**Background**

Builders of assembly and packing machines often have to shuttle tooling between two fixed positions. They want a compact pneumatic slide table that bolts on as one unit, with no motor or controller. Stations stand close together, so nothing may swing or reach into the next one.

**Goals**

- Stroke 150 mm, with each end adjustable inward by at least 4 mm.
- Carry 17 kg, mounted level, at low speed; lighter tooling at up to 500 mm/s.
- Stop softly, and in the same place every time.
- At least 350 N of usable force each way at 6 bar.
- Run on filtered air from 1.5 to 7 bar.
- 600 units a year, at a works cost of no more than €500.

**Constraints**

- Everything, moving parts included, stays within 530 x 150 x 90 mm at every point of the stroke.
- Mass up to 12 kg.
- Indoor factory air with dust, 5 to 60 °C.
- Machine side: five screws at 70 mm pitch, either M8 from above or M10 from below; two 8 mm dowels 390 mm apart.
- Tooling side: eight M6 threads in two rows 69 mm apart at 53.5 mm pitch; two 8 mm dowels 107 mm apart.
- Air: two 1/8 taper fittings on one end face.
- Customers fit their own D-A9 or D-M9 position switches, which need a 4.2 mm round groove with a 3 mm mouth.
- The maker is a machining and grinding shop. It has no equipment for deep, small-bore drilling, and one fitter builds each unit with hand tools.

**Design reasoning**

**Force first, because it sets the height**

The table must give 350 N, and the seals and wipers take their share before that. I allow 100 N for them running dry, so the pistons must pull 450 N at 6 bar. That is 750 mm² on the rod side.

One central cylinder with a 12 mm rod needs 750 + 113 = 863 mm², a 33 mm bore, and the next standard size is 40. With 5 mm walls that makes a 50 mm body. Rail and table need another 41 mm, so the stack is 91 mm against a limit of 90. The bore would also lie where the mounting screws pass.

Two 20 mm bores give only 2 x (314 − 113) x 0.6 = 241 N. Two 25 mm bores give 453 N pulling and 589 N pushing. They lie 73 mm apart, 21 mm above the base, and leave a solid middle for the rail, its screws and the mounting screws. The body is 40 mm high and the table's top is at 81.

**Keeping the rods inside the footprint**

The dowels, 390 mm apart, make the body at least 400 mm long. Ordinary rods would push a plate out past its end by the whole stroke, to 550 mm against a limit of 530. A slotted rodless cylinder stays inside, but needs a sealing band along its length, a wearing part to fit and tension. Instead I use only the right half of each bore as a chamber and open the left half into a trough. The table's end plate reaches down into both troughs and is coupled to the rods there. Each trough is 194 mm long. The stroke, plate, couplings and screw head take 150 + 15 + 8.2 + 6 = 179.2 mm, and the rest is clearance. The body comes to 476 mm.

The body is an extrusion in 6063-T6. The air for the rod side must travel from the end face to the middle of the body, 217 mm through a 5 mm passage. That is 43 diameters, which this shop cannot drill, but a die gives it free, with the switch grooves. It also saves milling, which the cost aim needs. The bores are then drilled and reamed, and the body is hard anodised. At 500 mm/s the air in the passage moves at 756 x 0.5 / 19.6 = 19 m/s.

A rod cover closes each chamber in the middle of the body. The air pushes it with at most 0.7 x 378 = 264 N against a conical shoulder, so its two M5 set screws only keep it from drifting back. They are set to 0.8 N m with threadlocker, because more would close the cover on its rod. The rods are 303 stainless, ground to 11.96 in a 12 mm hard-anodised bore. Moulded caps behind retaining rings close the ends of the body.

The rail guides the table and the covers guide the rods, so the two must not fight. Each rod therefore holds the end plate between two flanged bushings, with 1 mm of radial float and 0.2 mm along the axis.

**A guide that 113 N can move**

At 1.5 bar the pull is only 756 x 0.15 = 113 N. Plain guides at a friction of 0.2 would take 20.6 x 9.81 x 0.2 = 40 N on top of up to 100 N of seal drag, and the table would stick. So the guide runs on balls.

Two narrow rails would need two seats machined parallel. One 32 x 19 mm rail in 100Cr6 has both raceways ground on the same piece. Four recirculating units run on it, two a side, 107 mm apart. Each holds 28 balls of 5 mm, nine of them on the loaded straight. Only the raceways are hardened, and they are then ground to form. The turns are lined and the tracks roofed by moulded acetal covers, where steel return parts would each need milling. A spring wire keeps the balls in when the carriage is off the rail.

The far units bear on the table's wall. Six set screws in the near wall press the near units against the rail, at 0.2 N m, to take out the play.

The rail is 370 mm long. At the right end of the stroke the outermost wiper reaches 181 mm from the middle, and the full groove ends at about 183, so it never leaves the groove.

**Stopping softly, but on steel**

With 17 kg of tooling the moving mass is about 20.6 kg. At 500 mm/s, the worst case, it carries 2.6 J. The thrust at 7 bar adds 687 x 0.0145 = 10 J while it brakes. Rubber buffers would settle at a different place with each pressure. I use a bought oil-filled absorber for the last 14.5 mm and, beside it, a hardened button that meets an adjuster bolt and fixes the position. The absorber's mean force is 12.6 / 0.0145 = 870 N, and I design for a peak of 1300 N.

Absorbers in the stop blocks would reach 263 mm from the middle, or 526 mm overall. That fits by 4 mm, but leaves two cartridges standing out past the ends. Inside the table's far wall they cost no length. Each slides in to a shoulder that carries the blow at about 8 MPa, and a set screw holds its tail.

The price is an off-centre push. It gives 1300 x 0.053 = 69 N m of yaw, or 644 N on a guide unit and 72 N a ball. The absorber also acts 15 mm above the balls and the rods 30.5 mm below them, which adds about 40 N m of pitch, or 21 N a ball. I estimate a ball contact dents at about 2400 N.

The stop blocks are 6061-T6, 30 mm thick, and sit in cross recesses, so that the body takes the push and the screws only the tipping. The adjusters are M10 x 1 in 42CrMo4, nickel plated, with locknuts.

The end plate is 15 mm thick. Whenever the left absorber brakes against the rods' push, the plate tries to peel off. Its three M6 screws then carry 687 x 59.3 / 9.8 / 3 = 1.4 kN each, well under the 9 kN or so that a class 8.8 M6 clamps with.

**Air, and the order it goes together**

Both fittings are on the fixed body, so no hose flexes. The middle port feeds both head chambers and the edge port both rod chambers. The side openings of the cross drillings are plugged.

The fitter plugs the body, screws the rail down from below and slides in the greased rod units from the head end. Covers are locked and head caps fitted. The end plate goes down into the troughs and is screwed to the rods while their flats can still be held. The carriage, complete with its units, is fed onto the rail with the near units slack, then preloaded and screwed to the end plate. Absorbers, trough caps and stop blocks follow.

An absorber can be changed with the stop blocks in place: with the table at the far end there is 150 mm free, and the cartridge with its plunger is 88 mm long. The rod covers' upper screws always lie under the table, so changing a rod seal means taking the carriage off.

**Against the brief**

- Stroke: met, 150 mm. Each adjuster screws in by 8 mm with its locknut full.
- Payload of 17 kg: about 155 N a ball with preload and weight, against 2400 N; life to be tested.
- 500 mm/s, soft stop and repeatability: no absorber type is set yet. It must take 12.6 J a stroke; then to be tested.
- Usable force at 6 bar: 453 − 100 = 353 N in the weaker direction if the seals run dry, about 390 N greased. That is 3 N over the need, the thinnest margin. Drag is an estimate, so to be tested; above 103 N the seals must change.
- Running at 1.5 bar: 113 N against an estimated 45 to 60 N greased and up to 100 N dry. This margin is thin too, with the same remedy; to be tested.
- 7 bar: the thinnest wall round a chamber is 2.5 mm, above the head cap's seat under the stop block, at 0.7 x 14 / 2.5 = 3.9 MPa, against about 170 for 6063-T6. The edge port's thread has only 2.1 mm outside it: a taper fitting's wedging must be worked out, or the port moved inward. Leak test on each unit.
- Envelope: met, 476 x 132 x 81 mm, with all motion inside the body's length.
- Mass: specified at 9.35 kg, while adding up the pieces gives about 10.3. Either is under 12; to be weighed.
- 60 °C: the acetal covers have a seam to grow into; to be tested. The table's channel outgrows the steel in it by 81 x 40 x 0.0000115 = 0.04 mm, which may free the preload; to be worked out before release. Scrapers at both ends of each unit keep dust off the balls. The rods lack wipers; these must be added or seal wear tested.
- Machine, tooling, air and switch interfaces: met, with M10 at 70 mm and 8.5 mm cores for M8, dowels at 390; M6 at 53.5 by 69, dowels at 107; two Rc1/8 ports on one end; 4.2 mm grooves with 3 mm mouths.
- Cost: not costed; the sum against €500 is still owed. The extruded body and table and the moulded covers and caps serve it.

Some weak spots stay open. There is no brake, so the table must stay level. The set screws on the covers and units need a torque driver and care. The table closes on each stop block with full thrust, so the buyer must be asked to guard that gap; no answer is in yet.

design.py (build123d, millimetres) builds the pieces and their assembly, and ends with product, the parts list, where each made piece names the folder of its shop programs. Its other words: bodies: what moves as one, the first standing still; joins: how the copies of a body hold; joints: a tree, each at 0 in the pose drawn; flexible: thin and springy; stops: copies that meet at the end of a range; followers: pushed along until they touch; order: each copy with the way it comes from, and how far; show: about six seconds of the product at work; carries: the load of its use; yearly: how many are made in a year; spec: the ratings, loads, sizes and flows of such a product; drives: what moves each axis; tools: tool points with their payload. Part 1 of 2:

FILE: design.py
"""Air slide table with twin 25 mm bores, 150 mm stroke, ball guide and shock absorbers ()."""
import math

from build123d import *


STROKE = 150
LEAD_IN, SMALL_LEAD_IN, EDGE_BREAK = 0.5, 0.3, 0.2  # the outer edges of milled pieces are broken too, but drawn sharp
SIDES = (-1, 1)
SEAL_LEAD_ANGLE = 30
TAP_DRILL = {3: 2.5, 5: 4.2, 6: 5.0, 8: 6.8, 10: 8.5}
M6_CLEAR, M6_CBORE, M6_CBORE_DEPTH = 6.6, 11, 6.5
M8_CLEAR, M8_CBORE, M8_CBORE_DEPTH = 9, 14, 14

# Body: one extruded section
BODY_L, WIDTH, BODY_H = 476, 132, 40
CROWN_W, SHOULDER_Z, LIP_W, LIP_Z = 104, 39, 124, 32
LEDGE_Z, LEDGE_CHAMFER, FOOT_CHAMFER = 21, 1.2, 0.5
CHANNEL_BACK_Y = 57.5
SWITCH_Y, SWITCH_Z, SWITCH_D, SWITCH_MOUTH = 54.8, 26.5, 4.2, 3  # round groove for D-A9 and D-M9 switches
BASE_RELIEF_Y, BASE_RELIEF_DEPTH = (16, 42), 0.8
BASE_POCKET_XS, BASE_POCKET_Y, BASE_POCKET_DEPTH, POCKET_CORNER = ((-222, -8), (30, 203)), (11, 53), 5, 9
SEAT_Z, SEAT_PLAY = 37.5, 0.05
BORE_D, BORE_Y, BORE_Z = 25, 36.5, 21
CAP_SEAT_D, CAP_SEAT_DEPTH = 28, 20
RING_GROOVE_D, RING_GROOVE_W, RING_GROOVE_AT = 29.4, 1.3, 2.1  # DIN 472, size 28
CAP_LEAD_D, CAP_LEAD_ANGLE = 29, 20  # leads the head cap's O-ring from the ring groove into its seat, ISO 3601-2
FEED_ROOM_D, FEED_ROOM_DEPTH, BORE_MOUTH_D = 27, 32, 26.6  # wider than the piston seal, which so passes the head feed untouched
BORE_DRILL_D, BORE_DRILL_POINT, BORE_END_X, REAM_SHORT = 24.6, 118, 14, 0.5  # each bore ends in a conical shoulder for its rod cover
COVER_SEAT_D, COVER_SEAT_LEAD_IN = 22, 1  # the rod cover seals beyond the shoulder
TROUGH_X, TROUGH_W, TROUGH_Z = (-206, -12), 28, 8
MOUNT_PITCH, MOUNT_COUNT = 70, 5
MOUNT_THREAD, MOUNT_THREAD_DEPTH = 10, 18
BASE_DOWEL_X, BASE_DOWEL_DEPTH, BASE_SLOT_L = 195, 8, 10
DOWEL_D = 8
PORT_D, PORT_DRILL, PORT_PITCH = 9.73, 8.8, 0.907  # Rc1/8, ISO 7-1, cut parallel
PORT_Z, EDGE_PORT_Y = 11, -59
PORT_THREAD_DEPTH, PORT_DRILL_DEPTH, PLUG_L = 9.5, 12.5, 8  # DIN 906 plug R1/8
PASSAGE_Y, PASSAGE_D = -57.5, 5
CROSS_DRILLINGS = ((21, 123), (212, 102))  # x and depth: to the lengthwise passage, and behind both pistons
SPOT_X, SPOT_Y, SPOT_D = 234, (1.5, 4.5), 1.8

# Rail
RAIL_W, RAIL_H, RAIL_CHAMFER = 32, 19, 1
RAIL_L = 370
RAIL_SCREW_COUNT = 6
RAIL_SCREW_L, RAIL_THREAD_L = 35, 10
RAIL_END_CHAMFER, RACE_MOUTH_D = 1, 7  # lead-in for scrapers, balls and retainer wires
ACCESS_D = 14

# Ball track; y is measured outward from the loaded row, z from the plane of the balls
BALL_Z = 51.5
BALL_D, BALL_COUNT, BALL_PLAY = 5, 28, 0.15
RACE_GAP = 1  # from the loaded row to the rail's and the block's face
BALL_Y = RAIL_W / 2 + RACE_GAP
ARCH_R, CONTACT_ANGLE = 0.52 * BALL_D, 45  # gothic arch
ARCH_Y, ARCH_Z = ((ARCH_R - BALL_D / 2) * f(math.radians(CONTACT_ANGLE)) for f in (math.cos, math.sin))  # each flank's centre, behind the ball's
CROWN, CROWN_L = 0.03, 5  # the block's raceway falls away at each end, so that balls take up their load gently
RAIL_RELIEF_W, RAIL_RELIEF_TO = 2, 4.3  # room for the retainer wire, round at its root for the quench
BLOCK_RELIEF_W, BLOCK_RELIEF_TO = 1.5, 3.8
STRAIGHT, TURN_R = 47, 8.25
TRACK_HALF = BALL_D / 2 + BALL_PLAY
CORE_R, RAMP_ANGLE = TURN_R - TRACK_HALF, 30
LINER_T, LINER_GAP = 1.2, 0.15
POCKET_R = TURN_R + TRACK_HALF + LINER_T + LINER_GAP
BACK_WALL_Y, POCKET_FILLET = 2 * TURN_R + TRACK_HALF, 1.1  # the return straight has no liner, so the preload screws bear on 4.35 of steel
LINER_END_GAP, LINER_END_T, SCOOP_TIP_T = 0.3, 0.65, 0.25
WIRE_D, WIRE_BEND_R, WIRE_X, WIRE_HOOK_Y, WIRE_HOOK_Z = 1.2, 2.4, 38.5, 7, -6.5  # retainer wire
WIRE_Y = -TRACK_HALF - WIRE_D / 2
WIRE_HOLE, WIRE_SLOT_W, HOOK_SLOT_W, KEEPER_T, KEEPER_L = 1.25, 3, 2, 1.2, 4
HOOK_SLOT_Y = WIRE_HOOK_Y + (HOOK_SLOT_W - WIRE_HOLE) / 2  # the flank that the hook pulls on is in line with the other hook's hole
BLOCK_L, BLOCK_BOTTOM, BLOCK_RIM = 83, -8, 2.8
ROOF_T, END_WALL_T, COVER_GAP, RAIL_GAP, DRAFT = 1.8, 2, 0.1, 0.35, 0.6
ROOF_SEAM = 0.8  # between the two covers, which grow toward each other in the heat
END_HALF_H, END_Y = 9, 22.5
SCRAPER_T, SCRAPER_PRESS, SCRAPER_PLATE_T, SCRAPER_PLATE_Y = 1.5, 0.1, 1, 1.5
BOSS_D, BOSS_H, BOSS_CLEAR = 6.4, 1.4, 6.6  # the scraper bolt clamps on this boss and only nips the rubber
BOLT_Y, BOLT_Z, BOLT_CLEAR, PIN_Z, PIN_D, PIN_CLEAR = 17, -3, 3.4, 4, 3, 3.2
BOLT_SEAT_Z = -6.5
BOLT_L, BOLT_THREAD_DEPTH, BOLT_DRILL_DEPTH = 8, 4.5, 6

# Table, about its own middle
TABLE_X, TABLE_L, HEIGHT, TABLE_CHAMFER = -65.5, 208, 81, 3.5
LAND_Y, DECK_Z = (15, 45), 80.3  # the work lies on two raised lands
SKIRT_Z, SKIRT_Y, WALL_Z = 40, 53, 41
CHANNEL_Y, PRELOAD_GAP, CEILING_Z = 40.5, 0.5, 61.5
CEILING_RELIEF_W, CEILING_RELIEF_Z = 33, 62.5
DECK_POCKET_X, DECK_POCKET_W, DECK_POCKET_Z = (-82, 94), 32, 69
UNIT_X, GUIDE_SCREW_PITCH, GUIDE_SCREW_Y = 53.5, 37.5, 26.5
GUIDE_CBORE, GUIDE_CLEAR, GUIDE_SCREW_L = 12, 7, 25
WORK_PITCH, WORK_Y = 53.5, 34.5
WORK_THREAD_DEPTH, WORK_DRILL_DEPTH, WORK_DOWEL_DEPTH = 12, 15, 8
ACCESS_PITCH = 64
PRELOAD_CBORE = 9.5
PRELOAD_CBORE_DEPTH, PRELOAD_SCREW_L = 14, 10
STOP_Y, STOP_Z = 53, 66.5
ABSORBER_D, ABSORBER_PLAY = 20, 0.06
ABSORBER_VOID = 12  # the extruded hole between the absorbers' seats

# End plate
PLATE_T, PLATE_Z = 15, 42.5
LEG_W, NOTCH_W, NOTCH_Z, PLATE_FILLET = 22, 36, 58.5, 3.5
PLATE_SCREW_PITCH, PLATE_SCREW_Z, PLATE_SCREW_L = 26, 70.5, 20
PLATE_THREAD_DEPTH, PLATE_DRILL_DEPTH = 13.5, 16
PLATE_DOWEL_Y, PLATE_DOWEL_D, PLATE_DOWEL_L, PLATE_DOWEL_DEPTH = 13, 5, 12, 7
PLATE_DOWEL_PRESS = 0.03  # the table's holes are reamed this much under the bought pin
PLATE_SLOT_L = 6.5  # the second dowel's slot
FLOAT_HOLE, ABSORBER_CLEAR = 14, 21

# Stops
STOP_BLOCK_X, STOP_BLOCK_T, STOP_BLOCK_H, STOP_BLOCK_CHAMFER, STOP_BLOCK_PLAY = 208.5, 30, 40, 3.5, 0.1
STOP_SCREW_PITCH = (16, 32)
STOP_SCREW_L, STOP_THREAD_DEPTH, STOP_DRILL_DEPTH = 45, 14, 17
ADJUSTER_D, ADJUSTER_PITCH, ADJUSTER_L, ADJUSTER_SOCKET = 10, 1, 48, 5
ADJUSTER_HEAD_D, ADJUSTER_HEAD_L, ADJUSTER_NECK_D, ADJUSTER_NECK_L = 14, 8, 8.6, 2
ADJUSTER_SOCKET_DEPTH, ADJUSTER_PILOT_DEPTH = 4.5, 6
ADJUSTER_CBORE, ADJUSTER_CBORE_DEPTH = 15, 12
BUTTON_D, BUTTON_H = 12, 3
BUTTON_HOLE, BUTTON_HOLE_DEPTH, BUTTON_PRESS, BUTTON_SHANK_L = 8, 10, 0.03, 8
BUTTON_NECK_D, BUTTON_NECK_L = 7.4, 1
ABSORBER_PROUD, PLUNGER_D, PLUNGER_OUT, ABSORBER_STROKE = 2.5, 6, 15, 15
ABSORBER_L, ABSORBER_TAIL_D, ABSORBER_TAIL_L = 63, 10, 10
ABSORBER_ROOM_AT, ABSORBER_PISTON_D, ABSORBER_PISTON_L = 12, 12, 6

# Cylinder
ROD_D, ROD_PLAY, ROD_L, ROD_FLATS, ROD_FLAT_L = 12, 0.04, 197, 10, 6
ROD_STUD_D, ROD_STUD_L = 8, 21
ROD_THREAD_DEPTH, ROD_DRILL_DEPTH, ROD_SCREW_L = 14, 17, 35
BUSH_D, BUSH_T, BUSH_SPIGOT_D, BUSH_BORE, BUSH_FLOAT = 22, 4, 12, 6.1, 0.1
HOLDER_T, HOLDER_BORE, MAGNET_D, MAGNET_BORE, MAGNET_T, MAGNET_PLAY = 3, 8.2, 24, 15, 5, 0.3
PISTON_D, PISTON_L, PISTON_THREAD_DEPTH, PISTON_DRILL_DEPTH = 24.8, 22, 15, 18.5
PISTON_GROOVE_D, PISTON_GROOVE_W, PISTON_GROOVE_AT = 18, 2.5, 6
WRENCH_HOLE_D, WRENCH_HOLE_R, WRENCH_HOLE_DEPTH = 3, 8, 3
COVER_X, COVER_L, COVER_PLAY, COVER_FLANGE_D, COVER_NOSE_D, COVER_NOSE_L = -8, 34, 0.1, 24.4, 18, 9
ROD_SEAL_D, ROD_SEAL_W, ROD_SEAL_AT = 18, 4.5, 2.5
LOCK_GROOVE_D, LOCK_GROOVE_W, LOCK_AT, LOCK_SCREW_L = 19, 5.5, 11.5, 8
ORING_CORD, ORING_DEPTH, ORING_GROOVE_W, COVER_ORING_AT, CAP_ORING_AT = 2, 1.6, 2.7, 16.5, 4
COVER_ORING_D, CAP_ORING_D = 18.5, 24.5
CAP_D, CAP_HOLLOW_D, CAP_RIB = 27.85, 20, 2
CAP_L, CAP_FLOOR, CAP_DRAFT, CAP_FILLET = 16.5, 3.5, 0.8, 0.8
TROUGH_CAP_FLOOR, TROUGH_CAP_HOLLOW_D, TROUGH_CAP_NOSE_D, TROUGH_CAP_NOSE_L = 3, 21, 24.6, 11

BORES = [s * BORE_Y for s in SIDES]
BORE_CENTRES = [(y, BORE_Z) for y in BORES]
MOUNT_XS = [MOUNT_PITCH * (k - (MOUNT_COUNT - 1) / 2) for k in range(MOUNT_COUNT)]
RAIL_SCREW_XS = [MOUNT_PITCH * (k - (RAIL_SCREW_COUNT - 1) / 2) for k in range(RAIL_SCREW_COUNT)]
STOP_SCREWS = [(i * STOP_SCREW_PITCH[0] / 2, j * STOP_SCREW_PITCH[1] / 2) for i in SIDES for j in SIDES]
BODY_STOP_SCREWS = [(s * STOP_BLOCK_X + x, y) for s in SIDES for x, y in STOP_SCREWS]
LOCK_SCREWS = [(COVER_X + LOCK_AT, y) for y in BORES]
GUIDE_SCREWS = [(u * UNIT_X + i * GUIDE_SCREW_PITCH / 2, s * GUIDE_SCREW_Y) for s in SIDES for u in SIDES for i in SIDES]
PRELOAD_XS = [u * UNIT_X + i * GUIDE_SCREW_PITCH / 2 for u in SIDES for i in (-1, 0, 1)]
WORK_HOLES = [(k * WORK_PITCH, s * WORK_Y) for s in SIDES for k in (-1.5, -0.5, 0.5, 1.5)]
WORK_DOWELS = [(k * WORK_PITCH, 0) for k in (-1.5, 0.5)]
ACCESS_HOLES = [(k * ACCESS_PITCH, 0) for k in (-1, 0, 1)]
PLATE_SCREWS = [(k * PLATE_SCREW_PITCH, PLATE_SCREW_Z) for k in (-1, 0, 1)]
PLATE_DOWELS = [(s * PLATE_DOWEL_Y, PLATE_SCREW_Z) for s in SIDES]
END_PORTS = [(0, PORT_Z), (EDGE_PORT_Y, PORT_Z)]
FEED_DEPTH, BORE_DEPTH = BODY_L / 2 - CROSS_DRILLINGS[1][0], BODY_L / 2 - BORE_END_X
ABSORBER_SEATS = {-1: ABSORBER_L - ABSORBER_PROUD - PLATE_T, 1: ABSORBER_L - ABSORBER_PROUD}  # depth from each end of the table
ABSORBER_SCREWS = [(e * (TABLE_L / 2 - depth - ABSORBER_TAIL_L / 2), STOP_Z) for e, depth in ABSORBER_SEATS.items()]
WIRE_HOOKS = [(e * WIRE_X, WIRE_HOOK_Y) for e in SIDES]
BLOCK_Y, BLOCK_TOP = CHANNEL_Y - BALL_Y, CEILING_Z - BALL_Z
BLOCK_SCREWS = [(i * GUIDE_SCREW_PITCH / 2, GUIDE_SCREW_Y - BALL_Y) for i in SIDES]


def mirrored(half):
    """A closed outline from its right half."""
    return [*half, *[(-u, v) for u, v in reversed(half)]]


def on_face(normal, level, points):
    """Places on the face with that outward normal; points are its two other coordinates, in the order x, y, z."""
    k, sign = "XYZ".index(normal[1]), 1 if normal[0] == "+" else -1
    way = tuple(sign * (i == k) for i in range(3))
    return Locations(*[Plane((*p[:k], level, *p[k:]), z_dir=way).location for p in points])


def hole_cutter(steps, point=0, lead=LEAD_IN):
    """What a hole takes away below z = 0: steps of (diameter, depth), a drill's point angle, a chamfered mouth."""
    outline, top = [(0, 0)], 0
    if lead:
        outline, top = [(0, 0), (steps[0][0] / 2 + lead, 0)], lead
    for d, depth in steps:
        outline += [(d / 2, -top), (d / 2, -depth)]
        top = depth
    outline.append((0, -top - (steps[-1][0] / 2 / math.tan(math.radians(point / 2)) if point else 0)))
    return Solid.revolve(Face(Wire.make_polygon([(r, 0, z) for r, z in outline])), 360, Axis.Z)


def hole(*steps, point=0, lead=LEAD_IN):
    add(hole_cutter(steps, point, lead), mode=Mode.SUBTRACT)


def tapped_hole(d, thread_depth, drill_depth):
    hole((d, thread_depth), (TAP_DRILL[d], drill_depth), point=140)


def port_hole(depth):
    hole((PORT_D, PORT_THREAD_DEPTH), (PORT_DRILL, depth), point=118, lead=EDGE_BREAK)


def turned(outline):
    """A piece revolved about z from its half section of (radius, z)."""
    with BuildPart() as piece:
        with BuildSketch(Plane.XZ):
            Polygon(*outline, align=None)
        revolve(axis=Axis.Z)
    return piece.part


def groove(outer_d, floor_d, at, width):
    """A ring groove as corners of a half section, in rising z."""
    return [(outer_d / 2, at), (floor_d / 2, at), (floor_d / 2, at + width), (outer_d / 2, at + width)]


def lead_cone(mouth_d, d, angle=SEAL_LEAD_ANGLE):
    """A lead-in for seals and balls, cut below z = 0."""
    length = (mouth_d - d) / 2 / math.tan(math.radians(angle))
    add(Solid.make_cone(d / 2, mouth_d / 2, length, Plane.XY.offset(-length)), mode=Mode.SUBTRACT)


def rail_arch(gap=0.0):
    """The rail's gothic arch about the loaded row, with the steel toward -x; gap draws it in."""
    with BuildSketch() as arch:
        with Locations((ARCH_Y, -ARCH_Z)):
            Circle(ARCH_R - gap)
        with Locations((ARCH_Y, ARCH_Z)):
            Circle(ARCH_R - gap, mode=Mode.INTERSECT)
    return arch.sketch


def crowned_flank():
    """The radius of a flank of the block's raceway along x, as (x, radius)."""
    half = [(STRAIGHT / 2 - CROWN_L, ARCH_R), (STRAIGHT / 2, ARCH_R + CROWN), (BLOCK_L / 2, ARCH_R + CROWN)]
    return [*[(-x, r) for x, r in reversed(half)], *half]


def body_outline():
    near, far = BASE_RELIEF_Y
    return mirrored([
        (near - BASE_RELIEF_DEPTH, 0), (near, BASE_RELIEF_DEPTH), (far, BASE_RELIEF_DEPTH), (far + BASE_RELIEF_DEPTH, 0),
        (WIDTH / 2 - FOOT_CHAMFER, 0), (WIDTH / 2, FOOT_CHAMFER), (WIDTH / 2, LEDGE_Z - LEDGE_CHAMFER), (WIDTH / 2 - LEDGE_CHAMFER, LEDGE_Z),
        (CHANNEL_BACK_Y, LEDGE_Z), (CHANNEL_BACK_Y, LIP_Z), (LIP_W / 2 - FOOT_CHAMFER, LIP_Z), (LIP_W / 2, LIP_Z + FOOT_CHAMFER),
        (LIP_W / 2, SHOULDER_Z), (CROWN_W / 2, SHOULDER_Z), (CROWN_W / 2, BODY_H)])


def body_section():
    with BuildSketch() as section:
        Polygon(*body_outline(), align=None)
        with Locations([(s * SWITCH_Y, SWITCH_Z) for s in SIDES]):
            Circle(SWITCH_D / 2, mode=Mode.SUBTRACT)
        with Locations([(s * CHANNEL_BACK_Y, SWITCH_Z) for s in SIDES]):
            Rectangle(2 * (CHANNEL_BACK_Y - SWITCH_Y), SWITCH_MOUTH, mode=Mode.SUBTRACT)
        with Locations((PASSAGE_Y, PORT_Z)):
            Circle(PASSAGE_D / 2, mode=Mode.SUBTRACT)
    return section.sketch


def make_body():
    section = Plane.YZ * body_section()
    end = BODY_L / 2
    with BuildPart() as body:
        extrude(section, amount=end, both=True)
        with BuildSketch(Plane.YZ):
            with Locations(BORE_CENTRES):
                Circle(COVER_SEAT_D / 2)
        extrude(amount=end, both=True, mode=Mode.SUBTRACT)
        # Rail seat, and the cross recesses that take the stop blocks' impact
        with BuildSketch(Plane.XY.offset(SEAT_Z)):
            Rectangle(BODY_L, RAIL_W + SEAT_PLAY)
            with Locations([(s * STOP_BLOCK_X, 0) for s in SIDES]):
                Rectangle(STOP_BLOCK_T + STOP_BLOCK_PLAY, WIDTH)
        extrude(amount=BODY_H, mode=Mode.SUBTRACT)
        # Troughs for the end plate's legs
        with BuildSketch(Plane.XY.offset(TROUGH_Z)):
            with Locations([(sum(TROUGH_X) / 2, y) for y in BORES]):
                RectangleRounded(TROUGH_X[1] - TROUGH_X[0], TROUGH_W, POCKET_CORNER)
        extrude(amount=BODY_H, mode=Mode.SUBTRACT)
        # Shallow pockets leave the base three bearing strips
        with BuildSketch():
            for x0, x1 in BASE_POCKET_XS:
                with Locations([((x0 + x1) / 2, s * sum(BASE_POCKET_Y) / 2) for s in SIDES]):
                    RectangleRounded(x1 - x0, BASE_POCKET_Y[1] - BASE_POCKET_Y[0], POCKET_CORNER)
        extrude(amount=BASE_POCKET_DEPTH, mode=Mode.SUBTRACT)
        # Cap seats with their ring grooves
        for normal, level in (("+X", end), ("-X", -end)):
            with on_face(normal, level, BORE_CENTRES):
                hole((CAP_SEAT_D, RING_GROOVE_AT), (RING_GROOVE_D, RING_GROOVE_AT + RING_GROOVE_W), (CAP_SEAT_D, CAP_SEAT_DEPTH))
        with on_face("+X", end - RING_GROOVE_AT - RING_GROOVE_W, BORE_CENTRES):
            lead_cone(CAP_LEAD_D, CAP_SEAT_D, CAP_LEAD_ANGLE)
        with on_face("-X", CAP_SEAT_DEPTH - end, BORE_CENTRES):
            hole((BORE_D, end + TROUGH_X[0] + POCKET_CORNER - CAP_SEAT_DEPTH))
        # Bores, from the feed room down to the rod covers' shoulder, with a lead-in for each seal
        with on_face("+X", end, BORE_CENTRES):
            hole((FEED_ROOM_D, FEED_ROOM_DEPTH), (BORE_D, BORE_DEPTH - REAM_SHORT), (BORE_DRILL_D, BORE_DEPTH), point=BORE_DRILL_POINT, lead=0)
        with on_face("+X", end - FEED_ROOM_DEPTH, BORE_CENTRES):
            lead_cone(BORE_MOUTH_D, BORE_D)
        with on_face("+X", BORE_END_X, BORE_CENTRES):
            hole((COVER_SEAT_D, 2 * COVER_SEAT_LEAD_IN), lead=COVER_SEAT_LEAD_IN)
        # Air: end ports, side ports and the two cross drillings
        with on_face("+X", end, END_PORTS[:1]):
            port_hole(FEED_DEPTH)
        for normal, level in (("+X", end), ("-X", -end)):
            with on_face(normal, level, END_PORTS[1:]):
                port_hole(PORT_DRILL_DEPTH)
        for x, depth in CROSS_DRILLINGS:
            with on_face("+Y", WIDTH / 2, [(x, PORT_Z)]):
                port_hole(depth)
        # Underside: rail screws, mounting threads, dowel hole and slot
        with on_face("-Z", 0, [(x, 0) for x in RAIL_SCREW_XS]):
            hole((M8_CBORE, M8_CBORE_DEPTH), (M8_CLEAR, BODY_H))
        with on_face("-Z", 0, [(x, 0) for x in MOUNT_XS]):
            hole((MOUNT_THREAD, MOUNT_THREAD_DEPTH), (TAP_DRILL[MOUNT_THREAD], BODY_H))
        with on_face("-Z", 0, [(BASE_DOWEL_X, 0)]):
            hole((DOWEL_D, BASE_DOWEL_DEPTH), point=140)
        with BuildSketch():
            with Locations((-BASE_DOWEL_X, 0)):
                SlotOverall(BASE_SLOT_L, DOWEL_D)
        extrude(amount=BASE_DOWEL_DEPTH, mode=Mode.SUBTRACT)
        # Top: mounting counterbores, stop block threads, two spot marks
        with on_face("+Z", SEAT_Z, [(x, 0) for x in MOUNT_XS]):
            hole((M8_CBORE, M8_CBORE_DEPTH))
        with on_face("+Z", SEAT_Z, BODY_STOP_SCREWS):
            tapped_hole(6, STOP_THREAD_DEPTH, STOP_DRILL_DEPTH)
        with on_face("+Z", SEAT_Z, [(SPOT_X, y) for y in SPOT_Y]):
            Cone(0, SPOT_D / 2, SPOT_D / 2, align=(Align.CENTER, Align.CENTER, Align.MAX), mode=Mode.SUBTRACT)
        # Set screws of the rod covers, from above and below
        with on_face("+Z", BODY_H, LOCK_SCREWS):
            hole((5, BODY_H - BORE_Z), lead=EDGE_BREAK)
        with on_face("-Z", BASE_RELIEF_DEPTH, LOCK_SCREWS):
            hole((5, BORE_Z), lead=EDGE_BREAK)
    return body.part


def make_rail():
    half, row = RAIL_W / 2, BALL_Z - SEAT_Z
    arch = rail_arch()
    with BuildPart() as rail:
        Box(RAIL_L, RAIL_W, RAIL_H, align=(Align.CENTER, Align.CENTER, Align.MIN))
        chamfer([edge for face in rail.faces().filter_by(Axis.X) for edge in face.edges()], RAIL_END_CHAMFER)
        with BuildSketch(Plane.YZ):
            Polygon(*mirrored([(half - LEAD_IN, 0), (half, LEAD_IN), (half, RAIL_H - RAIL_CHAMFER), (half - RAIL_CHAMFER, RAIL_H)]), align=None)
            with Locations(*[Location((s * BALL_Y, row), 0 if s > 0 else 180) for s in SIDES]):
                add(arch, mode=Mode.SUBTRACT)
                SlotOverall(2 * RAIL_RELIEF_TO, RAIL_RELIEF_W, mode=Mode.SUBTRACT)
        extrude(amount=RAIL_L / 2, both=True, mode=Mode.INTERSECT)
        for normal, level in (("+X", RAIL_L / 2), ("-X", -RAIL_L / 2)):
            with on_face(normal, level, [(s * BALL_Y, row) for s in SIDES]):
                lead_cone(RACE_MOUTH_D, BALL_D - 2 * LEAD_IN)
        with on_face("+Z", RAIL_H, [(x, 0) for x in MOUNT_XS]):
            hole((ACCESS_D, RAIL_H), lead=SMALL_LEAD_IN)
        with on_face("+Z", RAIL_H, [(x, 0) for x in RAIL_SCREW_XS]):
            hole((M8_CLEAR, RAIL_H - RAIL_THREAD_L), lead=SMALL_LEAD_IN)
        with on_face("-Z", 0, [(x, 0) for x in RAIL_SCREW_XS]):
            hole((8, RAIL_THREAD_L))
    return rail.part


def table_outline():
    inner, outer = LAND_Y
    wall = [(SKIRT_Y, WALL_Z), (SKIRT_Y, SKIRT_Z), (WIDTH / 2, SKIRT_Z), (WIDTH / 2, DECK_Z - TABLE_CHAMFER), (WIDTH / 2 - TABLE_CHAMFER, DECK_Z)]
    land = [(outer, DECK_Z), (outer, HEIGHT), (inner, HEIGHT), (inner, DECK_Z)]
    roof = [(CEILING_RELIEF_W / 2, CEILING_RELIEF_Z), (CEILING_RELIEF_W / 2, CEILING_Z)]
    far, near = ([*roof, (y, CEILING_Z), (y, WALL_Z), *wall, *land] for y in (CHANNEL_Y, CHANNEL_Y + PRELOAD_GAP))
    return [*far, *[(-y, z) for y, z in reversed(near)]]


def button_hole():
    hole((BUTTON_HOLE, BUTTON_HOLE_DEPTH), point=140)


def make_table():
    end = TABLE_L / 2
    with BuildPart() as table:
        with BuildSketch(Plane.YZ):
            Polygon(*table_outline(), align=None)
            with Locations((STOP_Y, STOP_Z)):
                Circle(ABSORBER_VOID / 2, mode=Mode.SUBTRACT)
        extrude(amount=end, both=True)
        with BuildSketch(Plane.XY.offset(DECK_POCKET_Z)):
            with Locations((sum(DECK_POCKET_X) / 2, 0)):
                RectangleRounded(DECK_POCKET_X[1] - DECK_POCKET_X[0], DECK_POCKET_W, POCKET_CORNER)
        extrude(amount=CEILING_Z - DECK_POCKET_Z, mode=Mode.SUBTRACT)
        # Top: guide screws, work threads, dowel holes, access to the mounting bolts
        with on_face("+Z", HEIGHT, GUIDE_SCREWS):
            hole((GUIDE_CBORE, M6_CBORE_DEPTH), (GUIDE_CLEAR, HEIGHT - CEILING_Z), lead=EDGE_BREAK)
        with on_face("+Z", HEIGHT, WORK_HOLES):
            tapped_hole(6, WORK_THREAD_DEPTH, WORK_DRILL_DEPTH)
        with on_face("+Z", DECK_Z, WORK_DOWELS):
            hole((DOWEL_D, WORK_DOWEL_DEPTH), point=140, lead=SMALL_LEAD_IN)
        with on_face("+Z", HEIGHT, ACCESS_HOLES):
            hole((ACCESS_D, HEIGHT - CEILING_Z), lead=0)
        # Near wall: preload screws
        with on_face("-Y", -WIDTH / 2, [(x, BALL_Z) for x in PRELOAD_XS]):
            hole((PRELOAD_CBORE, PRELOAD_CBORE_DEPTH), (6, WIDTH / 2 - CHANNEL_Y), lead=EDGE_BREAK)
        # Far wall: each absorber slides in to a shoulder, which takes its blows, and a set screw holds its tail
        for normal, e in (("+X", 1), ("-X", -1)):
            with on_face(normal, e * end, [(STOP_Y, STOP_Z)]):
                hole((ABSORBER_D, ABSORBER_SEATS[e]), lead=SMALL_LEAD_IN)
        with on_face("+Y", WIDTH / 2, ABSORBER_SCREWS):
            hole((5, WIDTH / 2 - STOP_Y), lead=EDGE_BREAK)
        # Ends: stop button, end plate
        with on_face("+X", end, [(-STOP_Y, STOP_Z)]):
            button_hole()
        with on_face("-X", -end, PLATE_SCREWS):
            tapped_hole(6, PLATE_THREAD_DEPTH, PLATE_DRILL_DEPTH)
        with on_face("-X", -end, PLATE_DOWELS):
            hole((PLATE_DOWEL_D - PLATE_DOWEL_PRESS, PLATE_DOWEL_DEPTH), point=140, lead=SMALL_LEAD_IN)
    return table.part


def end_plate_section():
    with BuildSketch() as section:
        Polygon(*mirrored([(NOTCH_W / 2, NOTCH_Z), (NOTCH_W / 2, PLATE_Z), (BORE_Y - LEG_W / 2, PLATE_Z), (BORE_Y - LEG_W / 2, BORE_Z),
                           (BORE_Y + LEG_W / 2, BORE_Z), (BORE_Y + LEG_W / 2, PLATE_Z), (WIDTH / 2, PLATE_Z),
                           (WIDTH / 2, DECK_Z - TABLE_CHAMFER), (WIDTH / 2 - TABLE_CHAMFER, DECK_Z)]), align=None)
        inside = [v for v in section.vertices() if abs(v.Y - NOTCH_Z) < 0.01 or abs(v.Y - PLATE_Z) < 0.01 and abs(abs(v.X) - BORE_Y) < LEG_W / 2 + 0.01]
        fillet(inside, PLATE_FILLET)
        with Locations(BORE_CENTRES):
            Circle(LEG_W / 2)
    return section.sketch


def make_end_plate():
    """x = 0 is the face that lies on the table."""
    section = Plane.YZ * end_plate_section()
    with BuildPart() as plate:
        extrude(section, amount=PLATE_T, dir=(-1, 0, 0))
        with on_face("-X", -PLATE_T, PLATE_SCREWS):
            hole((M6_CBORE, M6_CBORE_DEPTH), (M6_CLEAR, PLATE_T), lead=EDGE_BREAK)
        with on_face("-X", -PLATE_T, BORE_CENTRES):
            hole((FLOAT_HOLE, PLATE_T))
        with on_face("-X", -PLATE_T, [(STOP_Y, STOP_Z)]):
            hole((ABSORBER_CLEAR, PLATE_T), lead=SMALL_LEAD_IN)
        with on_face("-X", -PLATE_T, [(-STOP_Y, STOP_Z)]):
            button_hole()
        # One dowel locates the plate in a hole; the other clocks it in a slot, which takes up their distance
        with on_face("+X", 0, PLATE_DOWELS[:1]):
            hole((PLATE_DOWEL_D, PLATE_DOWEL_DEPTH), point=140, lead=SMALL_LEAD_IN)
        with BuildSketch(Plane.YZ):
            with Locations(PLATE_DOWELS[1]):
                SlotOverall(PLATE_SLOT_L, PLATE_DOWEL_D)
        extrude(amount=-PLATE_DOWEL_DEPTH, mode=Mode.SUBTRACT)
        chamfer(plate.edges(Select.LAST).group_by(Axis.X)[-1], SMALL_LEAD_IN)
    return plate.part


def make_stop_block():
    """Its inner face looks toward -x."""
    half = LIP_W / 2
    with BuildPart() as block:
        with BuildSketch(Plane.YZ):
            Polygon(*mirrored([(half, 0), (half, STOP_BLOCK_H - STOP_BLOCK_CHAMFER), (half - STOP_BLOCK_CHAMFER, STOP_BLOCK_H)]), align=None)
        extrude(amount=STOP_BLOCK_T / 2, both=True)
        chamfer(block.faces().sort_by(Axis.Z)[0].edges(), LEAD_IN)
        with on_face("+Z", STOP_BLOCK_H, STOP_SCREWS):
            hole((M6_CBORE, M6_CBORE_DEPTH), (M6_CLEAR, STOP_BLOCK_H), lead=EDGE_BREAK)
        with on_face("-X", -STOP_BLOCK_T / 2, [(s * STOP_Y, STOP_Z - SEAT_Z) for s in SIDES]):
            hole((ADJUSTER_CBORE, ADJUSTER_CBORE_DEPTH), (ADJUSTER_D, STOP_BLOCK_T), lead=SMALL_LEAD_IN)
    return block.part


def core_plan(grow=0.0):
    """The island that the balls run round: an oval, widened by two ramps to the raceway's face."""
    r, a, face = CORE_R + grow, math.radians(RAMP_ANGLE), RACE_GAP - grow
    x, y = STRAIGHT / 2 + r * math.sin(a), TURN_R - r * math.cos(a)
    foot = x - (y - face) / math.tan(a)
    with BuildSketch() as plan:
        with BuildLine():
            Polyline((0, face), (foot, face), (x, y))
            ThreePointArc((x, y), (STRAIGHT / 2 + r, TURN_R), (STRAIGHT / 2, TURN_R + r))
            Line((STRAIGHT / 2, TURN_R + r), (0, TURN_R + r))
            mirror(about=Plane.YZ)
        make_face()
    return plan.sketch


def make_guide_block():
    """The origin is the middle of the loaded row; the rail lies toward -y."""
    core = Plane.XY.offset(-TRACK_HALF) * core_plan()
    with BuildPart() as block:
        with BuildSketch(Plane.XY.offset(BLOCK_BOTTOM)):
            with Locations((0, RACE_GAP)):
                Rectangle(BLOCK_L, BLOCK_Y - RACE_GAP, align=(Align.CENTER, Align.MIN))
        extrude(amount=BLOCK_RIM - BLOCK_BOTTOM)
        # Ball track, with room for the covers' liners in the turns, and slots for the retainer wire's arms
        with BuildSketch(Plane.XY.offset(-TRACK_HALF)) as track:
            with Locations((0, TURN_R)):
                SlotCenterToCenter(STRAIGHT, 2 * POCKET_R)
            with Locations((0, BACK_WALL_Y)):
                Rectangle(STRAIGHT, BLOCK_Y, align=(Align.CENTER, Align.MIN), mode=Mode.SUBTRACT)
            fillet(track.vertices().group_by(Axis.Y)[-1], POCKET_FILLET)
            with Locations([(x, 0) for x, _ in WIRE_HOOKS]):
                RectangleRounded(WIRE_SLOT_W, 2 * HOOK_SLOT_Y + HOOK_SLOT_W, HOOK_SLOT_W / 2)
        extrude(amount=BLOCK_TOP, mode=Mode.SUBTRACT)
        extrude(core, amount=BLOCK_TOP + TRACK_HALF, dir=(0, 0, 1))
        # One hook stands in a hole, the other in a slot, which takes up the bent wire's span
        with on_face("+Z", -TRACK_HALF, WIRE_HOOKS[:1]):
            hole((WIRE_HOLE, -TRACK_HALF - WIRE_HOOK_Z), point=140, lead=0)
        with BuildSketch(Plane.XY.offset(WIRE_HOOK_Z)):
            with Locations((WIRE_X, HOOK_SLOT_Y)):
                SlotOverall(WIRE_SLOT_W, HOOK_SLOT_W)
        extrude(amount=-TRACK_HALF - WIRE_HOOK_Z, mode=Mode.SUBTRACT)
        # Raceway: the relief at its root, and two crowned flanks
        with BuildSketch(Plane.YZ):
            SlotOverall(2 * BLOCK_RELIEF_TO, BLOCK_RELIEF_W)
        extrude(amount=BLOCK_L / 2, both=True, mode=Mode.SUBTRACT)
        for s in SIDES:
            centre = (0, -ARCH_Y, -s * ARCH_Z)
            with BuildSketch(Plane(centre, x_dir=(1, 0, 0), z_dir=(0, 0, 1))):
                Polygon((BLOCK_L / 2, 0), *reversed(crowned_flank()), (-BLOCK_L / 2, 0), align=None)
            revolve(axis=Axis(centre, (s, 0, 0)), revolution_arc=90, mode=Mode.SUBTRACT)
        with on_face("+Z", BLOCK_TOP, BLOCK_SCREWS):
            hole((6, BLOCK_TOP - BLOCK_BOTTOM), lead=SMALL_LEAD_IN)
        for normal, level in (("+X", BLOCK_L / 2), ("-X", -BLOCK_L / 2)):
            with on_face(normal, level, [(BOLT_Y, BOLT_Z)]):
                hole((3, BOLT_THREAD_DEPTH), (TAP_DRILL[3], BOLT_DRILL_DEPTH), point=140, lead=EDGE_BREAK)
    return block.part


def make_retainer_wire():
    """Runs in the rail's relief behind the loaded row; each end is hooked into the guide block, under a cover's keeper."""
    end = [(WIRE_X, WIRE_Y, 0), (WIRE_X, WIRE_HOOK_Y, 0), (WIRE_X, WIRE_HOOK_Y, WIRE_HOOK_Z)]
    with BuildPart() as wire:
        with BuildLine() as path:
            FilletPolyline(*[(-x, y, z) for x, y, z in reversed(end)], *end, radius=WIRE_BEND_R)
        with BuildSketch(Plane.XY.offset(WIRE_HOOK_Z)):
            with Locations(WIRE_HOOKS[0]):
                Circle(WIRE_D / 2)
        sweep(path=path.wire())
    return wire.part


def make_ball_cover_right():
    """Lines the +x turn of the track and roofs its half. The liner ends in a scoop, which reaches into the rail's groove up to the retainer wire."""
    lean = math.tan(math.radians(DRAFT))
    low, rail_side, roof_top = COVER_GAP - TRACK_HALF, RAIL_GAP - RACE_GAP, BLOCK_RIM + ROOF_T
    inner, slim = TURN_R + TRACK_HALF, lean * (BLOCK_RIM - low) / 2
    liner = [(inner + slim, low), (inner + LINER_T - slim, low), (inner + LINER_T + slim, BLOCK_RIM), (inner - slim, BLOCK_RIM)]
    scoop_back = TRACK_HALF - COVER_GAP
    scoop_tip = STRAIGHT / 2 + math.sqrt(inner ** 2 - (TURN_R + scoop_back - SCOOP_TIP_T) ** 2)
    liner_end = STRAIGHT / 2 + LINER_END_GAP
    wall_in, wall_out = BLOCK_L / 2, BLOCK_L / 2 + END_WALL_T
    up, down = lean * (END_HALF_H - BLOCK_RIM), lean * (END_HALF_H + BLOCK_RIM)
    window, arch = Plane.XY.offset(BLOCK_RIM) * core_plan(COVER_GAP), rail_arch(RAIL_GAP)
    with BuildPart() as cover:
        # Liner of the turn, trimmed to the rail's groove at one end and to the block's back wall at the other
        with BuildSketch(Plane.YZ.offset(STRAIGHT / 2)):
            Polygon(*[(TURN_R - r, z) for r, z in liner[::-1]], align=None)
        revolve(axis=Axis((STRAIGHT / 2, TURN_R, 0), (0, 0, 1)), revolution_arc=180)
        with BuildSketch(Plane.YZ):
            with Locations((rail_side, 0)):
                Rectangle(RAIL_W, 2 * END_HALF_H, align=(Align.MAX, Align.CENTER))
            add(arch, mode=Mode.SUBTRACT)
            Rectangle(2 * scoop_back, RAIL_RELIEF_W - 2 * RAIL_GAP, mode=Mode.SUBTRACT)
        extrude(amount=BLOCK_L, mode=Mode.SUBTRACT)
        with BuildSketch():
            Polygon((0, -TURN_R), (scoop_tip, -TURN_R), (scoop_tip, TURN_R), (liner_end, TURN_R), (liner_end, BACK_WALL_Y + LINER_END_T),
                    (liner_end + LINER_T, BACK_WALL_Y + LINER_END_T + LINER_T), (0, END_Y), align=None)
        extrude(amount=END_HALF_H, both=True, mode=Mode.SUBTRACT)
        # Roof round the core
        with BuildSketch(Plane.XY.offset(BLOCK_RIM)):
            Polygon((ROOF_SEAM / 2, TURN_R), (STRAIGHT / 2, TURN_R), (STRAIGHT / 2, rail_side), (wall_out, rail_side), (wall_out, END_Y), (ROOF_SEAM / 2, END_Y), align=None)
            add(Plane.XY.offset(-BLOCK_RIM) * window, mode=Mode.SUBTRACT)
        extrude(amount=ROOF_T)
        # The keeper reaches into the block's slot and holds the retainer wire down
        with Locations((WIRE_X, RACE_GAP, BLOCK_RIM)):
            Box(KEEPER_T, KEEPER_L, BLOCK_RIM - WIRE_D / 2 - COVER_GAP, align=(Align.CENTER, Align.MIN, Align.MAX))
        # End wall, drafted up and down from the roof, with the scraper's pin, boss and bolt hole
        for z, back in ((END_HALF_H, up), (-END_HALF_H, down)):
            for level, inset in ((BLOCK_RIM, 0), (z, back)):
                with BuildSketch(Plane.XY.offset(level)):
                    Polygon((wall_in + inset, rail_side + inset), (wall_out, rail_side + inset), (wall_out, END_Y - inset), (wall_in + inset, END_Y - inset), align=None)
            loft(ruled=True)
        # A seat without draft lies on the block's end, so that the bolt draws the cover up square
        with Locations((wall_in, BOLT_Y, BLOCK_RIM)):
            Box(END_WALL_T, BOSS_D, BLOCK_RIM - BOLT_SEAT_Z, align=(Align.MIN, Align.CENTER, Align.MAX))
        with on_face("+X", wall_out, [(BOLT_Y, PIN_Z)]):
            Cylinder(PIN_D / 2, BOSS_H + SCRAPER_PLATE_T, align=(Align.CENTER, Align.CENTER, Align.MIN))
        with on_face("+X", wall_out, [(BOLT_Y, BOLT_Z)]):
            Cylinder(BOSS_D / 2, BOSS_H, align=(Align.CENTER, Align.CENTER, Align.MIN))
        with on_face("+X", wall_out + BOSS_H, [(BOLT_Y, BOLT_Z)]):
            hole((BOLT_CLEAR, BOSS_H + END_WALL_T), lead=0)
    return cover.part


def make_ball_cover_left():
    right = make_ball_cover_right()
    with BuildPart() as cover:
        add(right)
        mirror(about=Plane.YZ, mode=Mode.REPLACE)
    return cover.part


def scraper_section():
    lip, edge = rail_arch(-SCRAPER_PRESS), -RACE_GAP - SCRAPER_PRESS
    with BuildSketch() as section:
        with Locations((edge, 0)):
            Rectangle(END_Y - edge, 2 * END_HALF_H, align=(Align.MIN, Align.CENTER))
        add(lip)
        with Locations((BOLT_Y, BOLT_Z)):
            Circle(BOSS_CLEAR / 2, mode=Mode.SUBTRACT)
        with Locations((BOLT_Y, PIN_Z)):
            Circle(PIN_CLEAR / 2, mode=Mode.SUBTRACT)
    return section.sketch


def make_scraper():
    """Lies flat, x outward from the loaded row. Its edge, drawn at its free size, presses on the rail's flank and raceway."""
    section = scraper_section()
    with BuildPart() as scraper:
        extrude(section, amount=SCRAPER_T)
    return scraper.part


def scraper_plate_section():
    with BuildSketch() as section:
        with Locations(((SCRAPER_PLATE_Y + END_Y) / 2, 0)):
            RectangleRounded(END_Y - SCRAPER_PLATE_Y, 2 * END_HALF_H, SCRAPER_PLATE_T)
        with Locations((BOLT_Y, BOLT_Z)):
            Circle(BOLT_CLEAR / 2, mode=Mode.SUBTRACT)
        with Locations((BOLT_Y, PIN_Z)):
            Circle(PIN_CLEAR / 2, mode=Mode.SUBTRACT)
    return section.sketch


def make_scraper_plate():
    section = scraper_plate_section()
    with BuildPart() as plate:
        extrude(section, amount=SCRAPER_PLATE_T)
    return plate.part


def make_piston_rod():
    """The tip is at z = 0."""
    r, stud, end = (ROD_D - ROD_PLAY) / 2, ROD_STUD_D / 2, ROD_L + ROD_STUD_L
    blank = turned([(0, 0), (r - LEAD_IN, 0), (r, LEAD_IN), (r, ROD_L - 1.5), (r - LEAD_IN, ROD_L), (stud, ROD_L), (stud, end - 1), (stud - 1, end), (0, end)])
    with BuildPart() as rod:
        add(blank)
        with on_face("-Z", 0, [(0, 0)]):
            tapped_hole(6, ROD_THREAD_DEPTH, ROD_DRILL_DEPTH)
        with Locations([(0, s * (ROD_FLATS + ROD_D) / 2, 0) for s in SIDES]):
            Box(ROD_D, ROD_D, 2 * ROD_FLAT_L, mode=Mode.SUBTRACT)
    return rod.part


def make_floating_bushing():
    """Two of them meet inside the end plate and leave it free to float."""
    r, spigot, bore, end = BUSH_D / 2, BUSH_SPIGOT_D / 2, BUSH_BORE / 2, BUSH_T + PLATE_T / 2 + BUSH_FLOAT
    return turned([(bore, 0), (r - LEAD_IN, 0), (r, LEAD_IN), (r, BUSH_T), (spigot, BUSH_T), (spigot, end - LEAD_IN), (spigot - LEAD_IN, end), (bore, end)])


def make_magnet_holder():
    r, hub, end = MAGNET_D / 2, (MAGNET_BORE - MAGNET_PLAY) / 2, HOLDER_T + MAGNET_T + MAGNET_PLAY
    return turned([(HOLDER_BORE / 2, 0), (r - LEAD_IN, 0), (r, LEAD_IN), (r, HOLDER_T), (hub, HOLDER_T), (hub, end - LEAD_IN), (hub - LEAD_IN, end), (HOLDER_BORE / 2, end)])


def make_piston():
    r = PISTON_D / 2
    blank = turned([(0, 0), (r - LEAD_IN, 0), (r, LEAD_IN), *groove(PISTON_D, PISTON_GROOVE_D, PISTON_GROOVE_AT, PISTON_GROOVE_W),
                    (r, PISTON_L - LEAD_IN), (r - LEAD_IN, PISTON_L), (0, PISTON_L)])
    with BuildPart() as piston:
        add(blank)
        with on_face("-Z", 0, [(0, 0)]):
            tapped_hole(ROD_STUD_D, PISTON_THREAD_DEPTH, PISTON_DRILL_DEPTH)
        with on_face("+Z", PISTON_L, [(s * WRENCH_HOLE_R, 0) for s in SIDES]):
            hole((WRENCH_HOLE_D, WRENCH_HOLE_DEPTH), point=118, lead=0)
    return piston.part


def cover_cone():
    """The rod cover's conical face, which lies on the bore's shoulder, as (diameter, z) from spigot to flange."""
    slope = 1 / math.tan(math.radians(BORE_DRILL_POINT / 2))
    return [(d, BORE_END_X - COVER_X - slope * (BORE_DRILL_D - d) / 2) for d in (COVER_SEAT_D - COVER_PLAY, COVER_FLANGE_D)]


def make_rod_cover():
    """z = 0 faces the trough. The flange bears the air's push on the bore's shoulder. The O-ring is smaller than the bore, so it touches nothing
    on its way to the seat, and stops short of the set screw holes. The nose leaves a ring of room for the air from the cross drilling."""
    d, flange, bore, nose, back = COVER_SEAT_D - COVER_PLAY, COVER_FLANGE_D / 2, ROD_D / 2, COVER_NOSE_D / 2, COVER_L - COVER_NOSE_L
    return turned([(bore, SMALL_LEAD_IN), (bore + SMALL_LEAD_IN, 0), (d / 2 - LEAD_IN, 0), (d / 2, LEAD_IN),
                   *groove(d, LOCK_GROOVE_D, LOCK_AT - LOCK_GROOVE_W / 2, LOCK_GROOVE_W),
                   *groove(d, COVER_SEAT_D - 2 * ORING_DEPTH, COVER_ORING_AT, ORING_GROOVE_W),
                   *[(across / 2, z) for across, z in cover_cone()], (flange, back - LEAD_IN), (flange - LEAD_IN, back),
                   (nose, back), (nose, COVER_L - LEAD_IN), (nose - LEAD_IN, COVER_L),
                   (bore + SMALL_LEAD_IN, COVER_L), (bore, COVER_L - SMALL_LEAD_IN), *groove(ROD_D, ROD_SEAL_D, ROD_SEAL_AT, ROD_SEAL_W)[::-1]])


def head_cap_moulding():
    """z = 0 faces the piston; the ribbed hollow faces outward."""
    r = CAP_D / 2
    blank = turned([(0, 0), (r - EDGE_BREAK, 0), (r, EDGE_BREAK), (r - (CAP_L - EDGE_BREAK) * math.tan(math.radians(CAP_DRAFT)), CAP_L), (0, CAP_L)])
    with BuildPart() as cap:
        add(blank)
        with BuildSketch(Plane.XY.offset(CAP_L)):
            Circle(CAP_HOLLOW_D / 2)
            Rectangle(CAP_D, CAP_RIB, mode=Mode.SUBTRACT)
            Rectangle(CAP_RIB, CAP_D, mode=Mode.SUBTRACT)
        extrude(amount=CAP_FLOOR - CAP_L, taper=CAP_DRAFT, mode=Mode.SUBTRACT)
        fillet(cap.edges().filter_by_position(Axis.Z, CAP_FLOOR - 0.1, CAP_L - 0.1), CAP_FILLET)
    return cap.part


def make_head_cap():
    moulding = head_cap_moulding()
    with BuildPart() as cap:
        add(moulding)
        with BuildSketch(Plane.XZ):
            Polygon(*groove(CAP_SEAT_D, CAP_SEAT_D - 2 * ORING_DEPTH, CAP_ORING_AT, ORING_GROOVE_W), align=None)
        revolve(axis=Axis.Z, mode=Mode.SUBTRACT)
    return cap.part


def make_trough_cap():
    """A dust cup; z = 0 is its closed, outer face."""
    lean = math.tan(math.radians(DRAFT))
    r, nose, hollow, end = CAP_D / 2, TROUGH_CAP_NOSE_D / 2, TROUGH_CAP_HOLLOW_D / 2, CAP_L + TROUGH_CAP_NOSE_L
    blank = turned([(0, 0), (r - CAP_L * lean, 0), (r, CAP_L), (nose, CAP_L), (nose - TROUGH_CAP_NOSE_L * lean, end), (hollow, end),
                    (hollow - (end - TROUGH_CAP_FLOOR) * lean, TROUGH_CAP_FLOOR), (0, TROUGH_CAP_FLOOR)])
    with BuildPart() as cap:
        add(blank)
        fillet(cap.edges().filter_by(GeomType.CIRCLE).group_by(Axis.Z)[1], CAP_FILLET)
    return cap.part

def make_adjuster():
    """The striking face is at z = 0; the key goes in at the other end."""
    head, r = ADJUSTER_HEAD_D / 2, ADJUSTER_D / 2
    blank = turned([(0, 0), (head - LEAD_IN, 0), (head, LEAD_IN), (head, ADJUSTER_HEAD_L), (ADJUSTER_NECK_D / 2, ADJUSTER_HEAD_L),
                    (ADJUSTER_NECK_D / 2, ADJUSTER_HEAD_L + ADJUSTER_NECK_L), (r, ADJUSTER_HEAD_L + ADJUSTER_NECK_L),
                    (r, ADJUSTER_L - 0.8), (r - 0.8, ADJUSTER_L), (0, ADJUSTER_L)])
    with BuildPart() as adjuster:
        add(blank)
        with on_face("+Z", ADJUSTER_L, [(0, 0)]):
            hole((ADJUSTER_SOCKET, ADJUSTER_PILOT_DEPTH), point=140, lead=0)
        with BuildSketch(Plane.XY.offset(ADJUSTER_L)):
            RegularPolygon(ADJUSTER_SOCKET / 2, 6, major_radius=False)
        extrude(amount=-ADJUSTER_SOCKET_DEPTH, mode=Mode.SUBTRACT)
    return adjuster.part


def make_stop_button():
    """The underside of the head is at z = 0."""
    r, shank, neck = BUTTON_D / 2, (BUTTON_HOLE + BUTTON_PRESS) / 2, BUTTON_NECK_D / 2
    return turned([(0, -BUTTON_SHANK_L), (shank - 0.4, -BUTTON_SHANK_L), (shank, 1 - BUTTON_SHANK_L), (shank, -BUTTON_NECK_L), (neck, -BUTTON_NECK_L), (neck, 0),
                   (r, 0), (r, BUTTON_H - LEAD_IN), (r - LEAD_IN, BUTTON_H), (0, BUTTON_H)])


# Bought parts

def make_cap_screw(d, length):
    """ISO 4762."""
    head, key = {3: (5.5, 2.5), 6: (10, 5), 8: (13, 6)}[d]
    tip, crown = min(0.6, 0.12 * d), 0.1 * d
    blank = turned([(0, -length), (d / 2 - tip, -length), (d / 2, tip - length), (d / 2, 0), (head / 2, 0), (head / 2, d - crown), (head / 2 - crown, d), (0, d)])
    with BuildPart() as screw:
        add(blank)
        with BuildSketch(Plane.XY.offset(d)):
            RegularPolygon(key / 2, 6, major_radius=False)
        extrude(amount=-0.55 * d, mode=Mode.SUBTRACT)
    return screw.part


def make_set_screw(d, length, key):
    """ISO 4026, and the socket plug of the same form."""
    # The plug's 1:16 taper is drawn parallel
    blank = turned([(0, -length), (d / 2 - 0.6, -length), (d / 2, 0.6 - length), (d / 2, 0), (0, 0)])
    with BuildPart() as screw:
        add(blank)
        with BuildSketch():
            RegularPolygon(key / 2, 6, major_radius=False)
        extrude(amount=-0.39 * length, mode=Mode.SUBTRACT)
    return screw.part


def make_locknut():
    """ISO 4035 M10 x 1."""
    flats, height = 16, 5
    blank = turned([(ADJUSTER_D / 2, 0), (flats / 2, 0), (flats / 2 + 1.3, 1), (flats / 2 + 1.3, height - 1), (flats / 2, height), (ADJUSTER_D / 2, height)])
    with BuildPart() as nut:
        with BuildSketch():
            RegularPolygon(flats / 2, 6, major_radius=False)
        extrude(amount=height)
        add(blank, mode=Mode.INTERSECT)
    return nut.part


def make_dowel():
    """ISO 2338."""
    r = PLATE_DOWEL_D / 2
    return turned([(0, 0), (r - 0.5, 0), (r, 0.5), (r, PLATE_DOWEL_L - 0.5), (r - 0.5, PLATE_DOWEL_L), (0, PLATE_DOWEL_L)])


def make_ball():
    with BuildPart() as ball:
        Sphere(BALL_D / 2)
    return ball.part


def make_o_ring(bore):
    with BuildPart() as ring:
        Torus((bore + ORING_CORD) / 2, ORING_CORD / 2)
    return ring.part


def make_piston_seal():
    """A round-nosed ring that seals both ways, drawn at its free size."""
    root, nose, foot, web = PISTON_GROOVE_D / 2, BORE_D / 2 + 0.5, 1.05, 0.7
    with BuildPart() as seal:
        with BuildSketch(Plane.XZ):
            with BuildLine():
                Polyline((nose - web, web), (root + 1, web), (root + 1, foot), (root, foot), (root, -foot), (root + 1, -foot), (root + 1, -web), (nose - web, -web))
                ThreePointArc((nose - web, -web), (nose, 0), (nose - web, web))
            make_face()
        revolve(axis=Axis.Z)
    return seal.part


def make_rod_seal():
    """A U-cup with its lips toward +z, drawn at its free size."""
    a, b = ROD_D / 2, ROD_SEAL_D / 2
    return turned([(a + 0.1, 0), (b - 0.1, 0), (b - 0.1, 2.2), (b + 0.2, 4), (b - 0.6, 4), ((a + b) / 2, 2.4), (a + 0.55, 4), (a - 0.25, 4), (a + 0.1, 2.2)])


def make_magnet():
    return turned([(MAGNET_BORE / 2, 0), (MAGNET_D / 2, 0), (MAGNET_D / 2, MAGNET_T), (MAGNET_BORE / 2, MAGNET_T)])


def make_retaining_ring():
    """DIN 472, 28 x 1.2, as it sits in its groove; the eyes are toward +x."""
    r, eye_r, eye_angle = RING_GROOVE_D / 2 - 0.02, 12, 21
    eyes = [(eye_r * math.cos(math.radians(eye_angle)), s * eye_r * math.sin(math.radians(eye_angle))) for s in SIDES]
    with BuildPart() as ring:
        with BuildSketch():
            Circle(r)
            with Locations((0.6, 0)):
                Circle(r - 2.3, mode=Mode.SUBTRACT)
            Polygon((0, 0), (2 * r, -2 * r * math.tan(math.radians(eye_angle))), (2 * r, 2 * r * math.tan(math.radians(eye_angle))), align=None, mode=Mode.SUBTRACT)
            with Locations(eyes):
                Circle(2.3)
                Circle(1, mode=Mode.SUBTRACT)
        extrude(amount=1.2)
    return ring.part


def make_absorber_body():
    """The front face is at z = 0, the plunger points to +z."""
    r, tail, bore, room = (ABSORBER_D - ABSORBER_PLAY) / 2, ABSORBER_TAIL_D / 2, PLUNGER_D / 2 + 0.03, ABSORBER_PISTON_D / 2 + 0.03
    floor, end = ABSORBER_ROOM_AT + ABSORBER_PISTON_L + ABSORBER_STROKE, ABSORBER_L + ABSORBER_TAIL_L
    return turned([(bore, -1), (4.5, -1), (4.5, 0), (r - LEAD_IN, 0), (r, -LEAD_IN), (r, LEAD_IN - ABSORBER_L), (r - LEAD_IN, -ABSORBER_L), (tail, -ABSORBER_L),
                   (tail, LEAD_IN - end), (tail - LEAD_IN, -end), (0, -end), (0, -floor), (room, -floor), (room, -ABSORBER_ROOM_AT), (bore, -ABSORBER_ROOM_AT)])


def make_absorber_plunger():
    r, piston, back = PLUNGER_D / 2, ABSORBER_PISTON_D / 2, -ABSORBER_ROOM_AT - ABSORBER_PISTON_L
    return turned([(0, back), (piston, back), (piston, -ABSORBER_ROOM_AT), (r, -ABSORBER_ROOM_AT), (r, PLUNGER_OUT - 0.4), (r - 0.4, PLUNGER_OUT), (0, PLUNGER_OUT)])


def ball_centres():
    """Evenly round the circuit, from the middle of the loaded row."""
    half, turn = STRAIGHT / 2, math.pi * TURN_R
    for k in range(BALL_COUNT):
        way, s = divmod(half + 2 * (STRAIGHT + turn) * k / BALL_COUNT, STRAIGHT + turn)
        sign, angle = (-1) ** int(way), max(s - STRAIGHT, 0) / TURN_R
        yield sign * (min(s, STRAIGHT) - half + TURN_R * math.sin(angle)), TURN_R - sign * TURN_R * math.cos(angle), 0


def along_x(x, y, z, way=1):
    """A place whose z points along +x or -x, and whose x points down."""
    return Plane((x, y, z), x_dir=(0, 0, -1), z_dir=(way, 0, 0)).location


def along_y(x, y, z, way):
    return Plane((x, y, z), x_dir=(1, 0, 0), z_dir=(0, way, 0)).location


def upside_down(x, y, z):
    return Location((x, y, z), (180, 0, 0))


def on_unit_end(end, x, thickness):
    """Where a flat piece lies across a guide unit's end, from x outward."""
    return Plane((x if end > 0 else -x - thickness, 0, 0), x_dir=(0, 1, 0), z_dir=(1, 0, 0)).location


TABLE_END, PLATE_X = TABLE_X + TABLE_L / 2, TABLE_X - TABLE_L / 2
PLATE_END = PLATE_X - PLATE_T
ROD_X = PLATE_X + BUSH_T + BUSH_FLOAT
BUSH_X = PLATE_END - BUSH_T - BUSH_FLOAT
HOLDER_X = ROD_X + ROD_L
PISTON_X = HOLDER_X + HOLDER_T + MAGNET_T + MAGNET_PLAY
CAP_X = BODY_L / 2 - CAP_SEAT_DEPTH
RING_X = BODY_L / 2 - RING_GROOVE_AT - RING_GROOVE_W + 0.05
STRIKE_X = (PLATE_T + TABLE_L + 2 * BUTTON_H + STROKE) / 2
LEFT_END = BUTTON_H - PLATE_END - STRIKE_X  # the left stop, from the table's place as drawn
RIGHT_END = LEFT_END + STROKE
ABSORBER_X = {-1: PLATE_END - ABSORBER_PROUD, 1: TABLE_END + ABSORBER_PROUD}
PLUNGER_IN = PLUNGER_OUT - ABSORBER_X[-1] - STRIKE_X
SCRAPER_X = BLOCK_L / 2 + END_WALL_T

if __name__ == "__main__":
    units = [Location((TABLE_X + u * UNIT_X, s * BALL_Y, BALL_Z), (0, 0, 0 if s > 0 else 180)) for s in SIDES for u in SIDES]
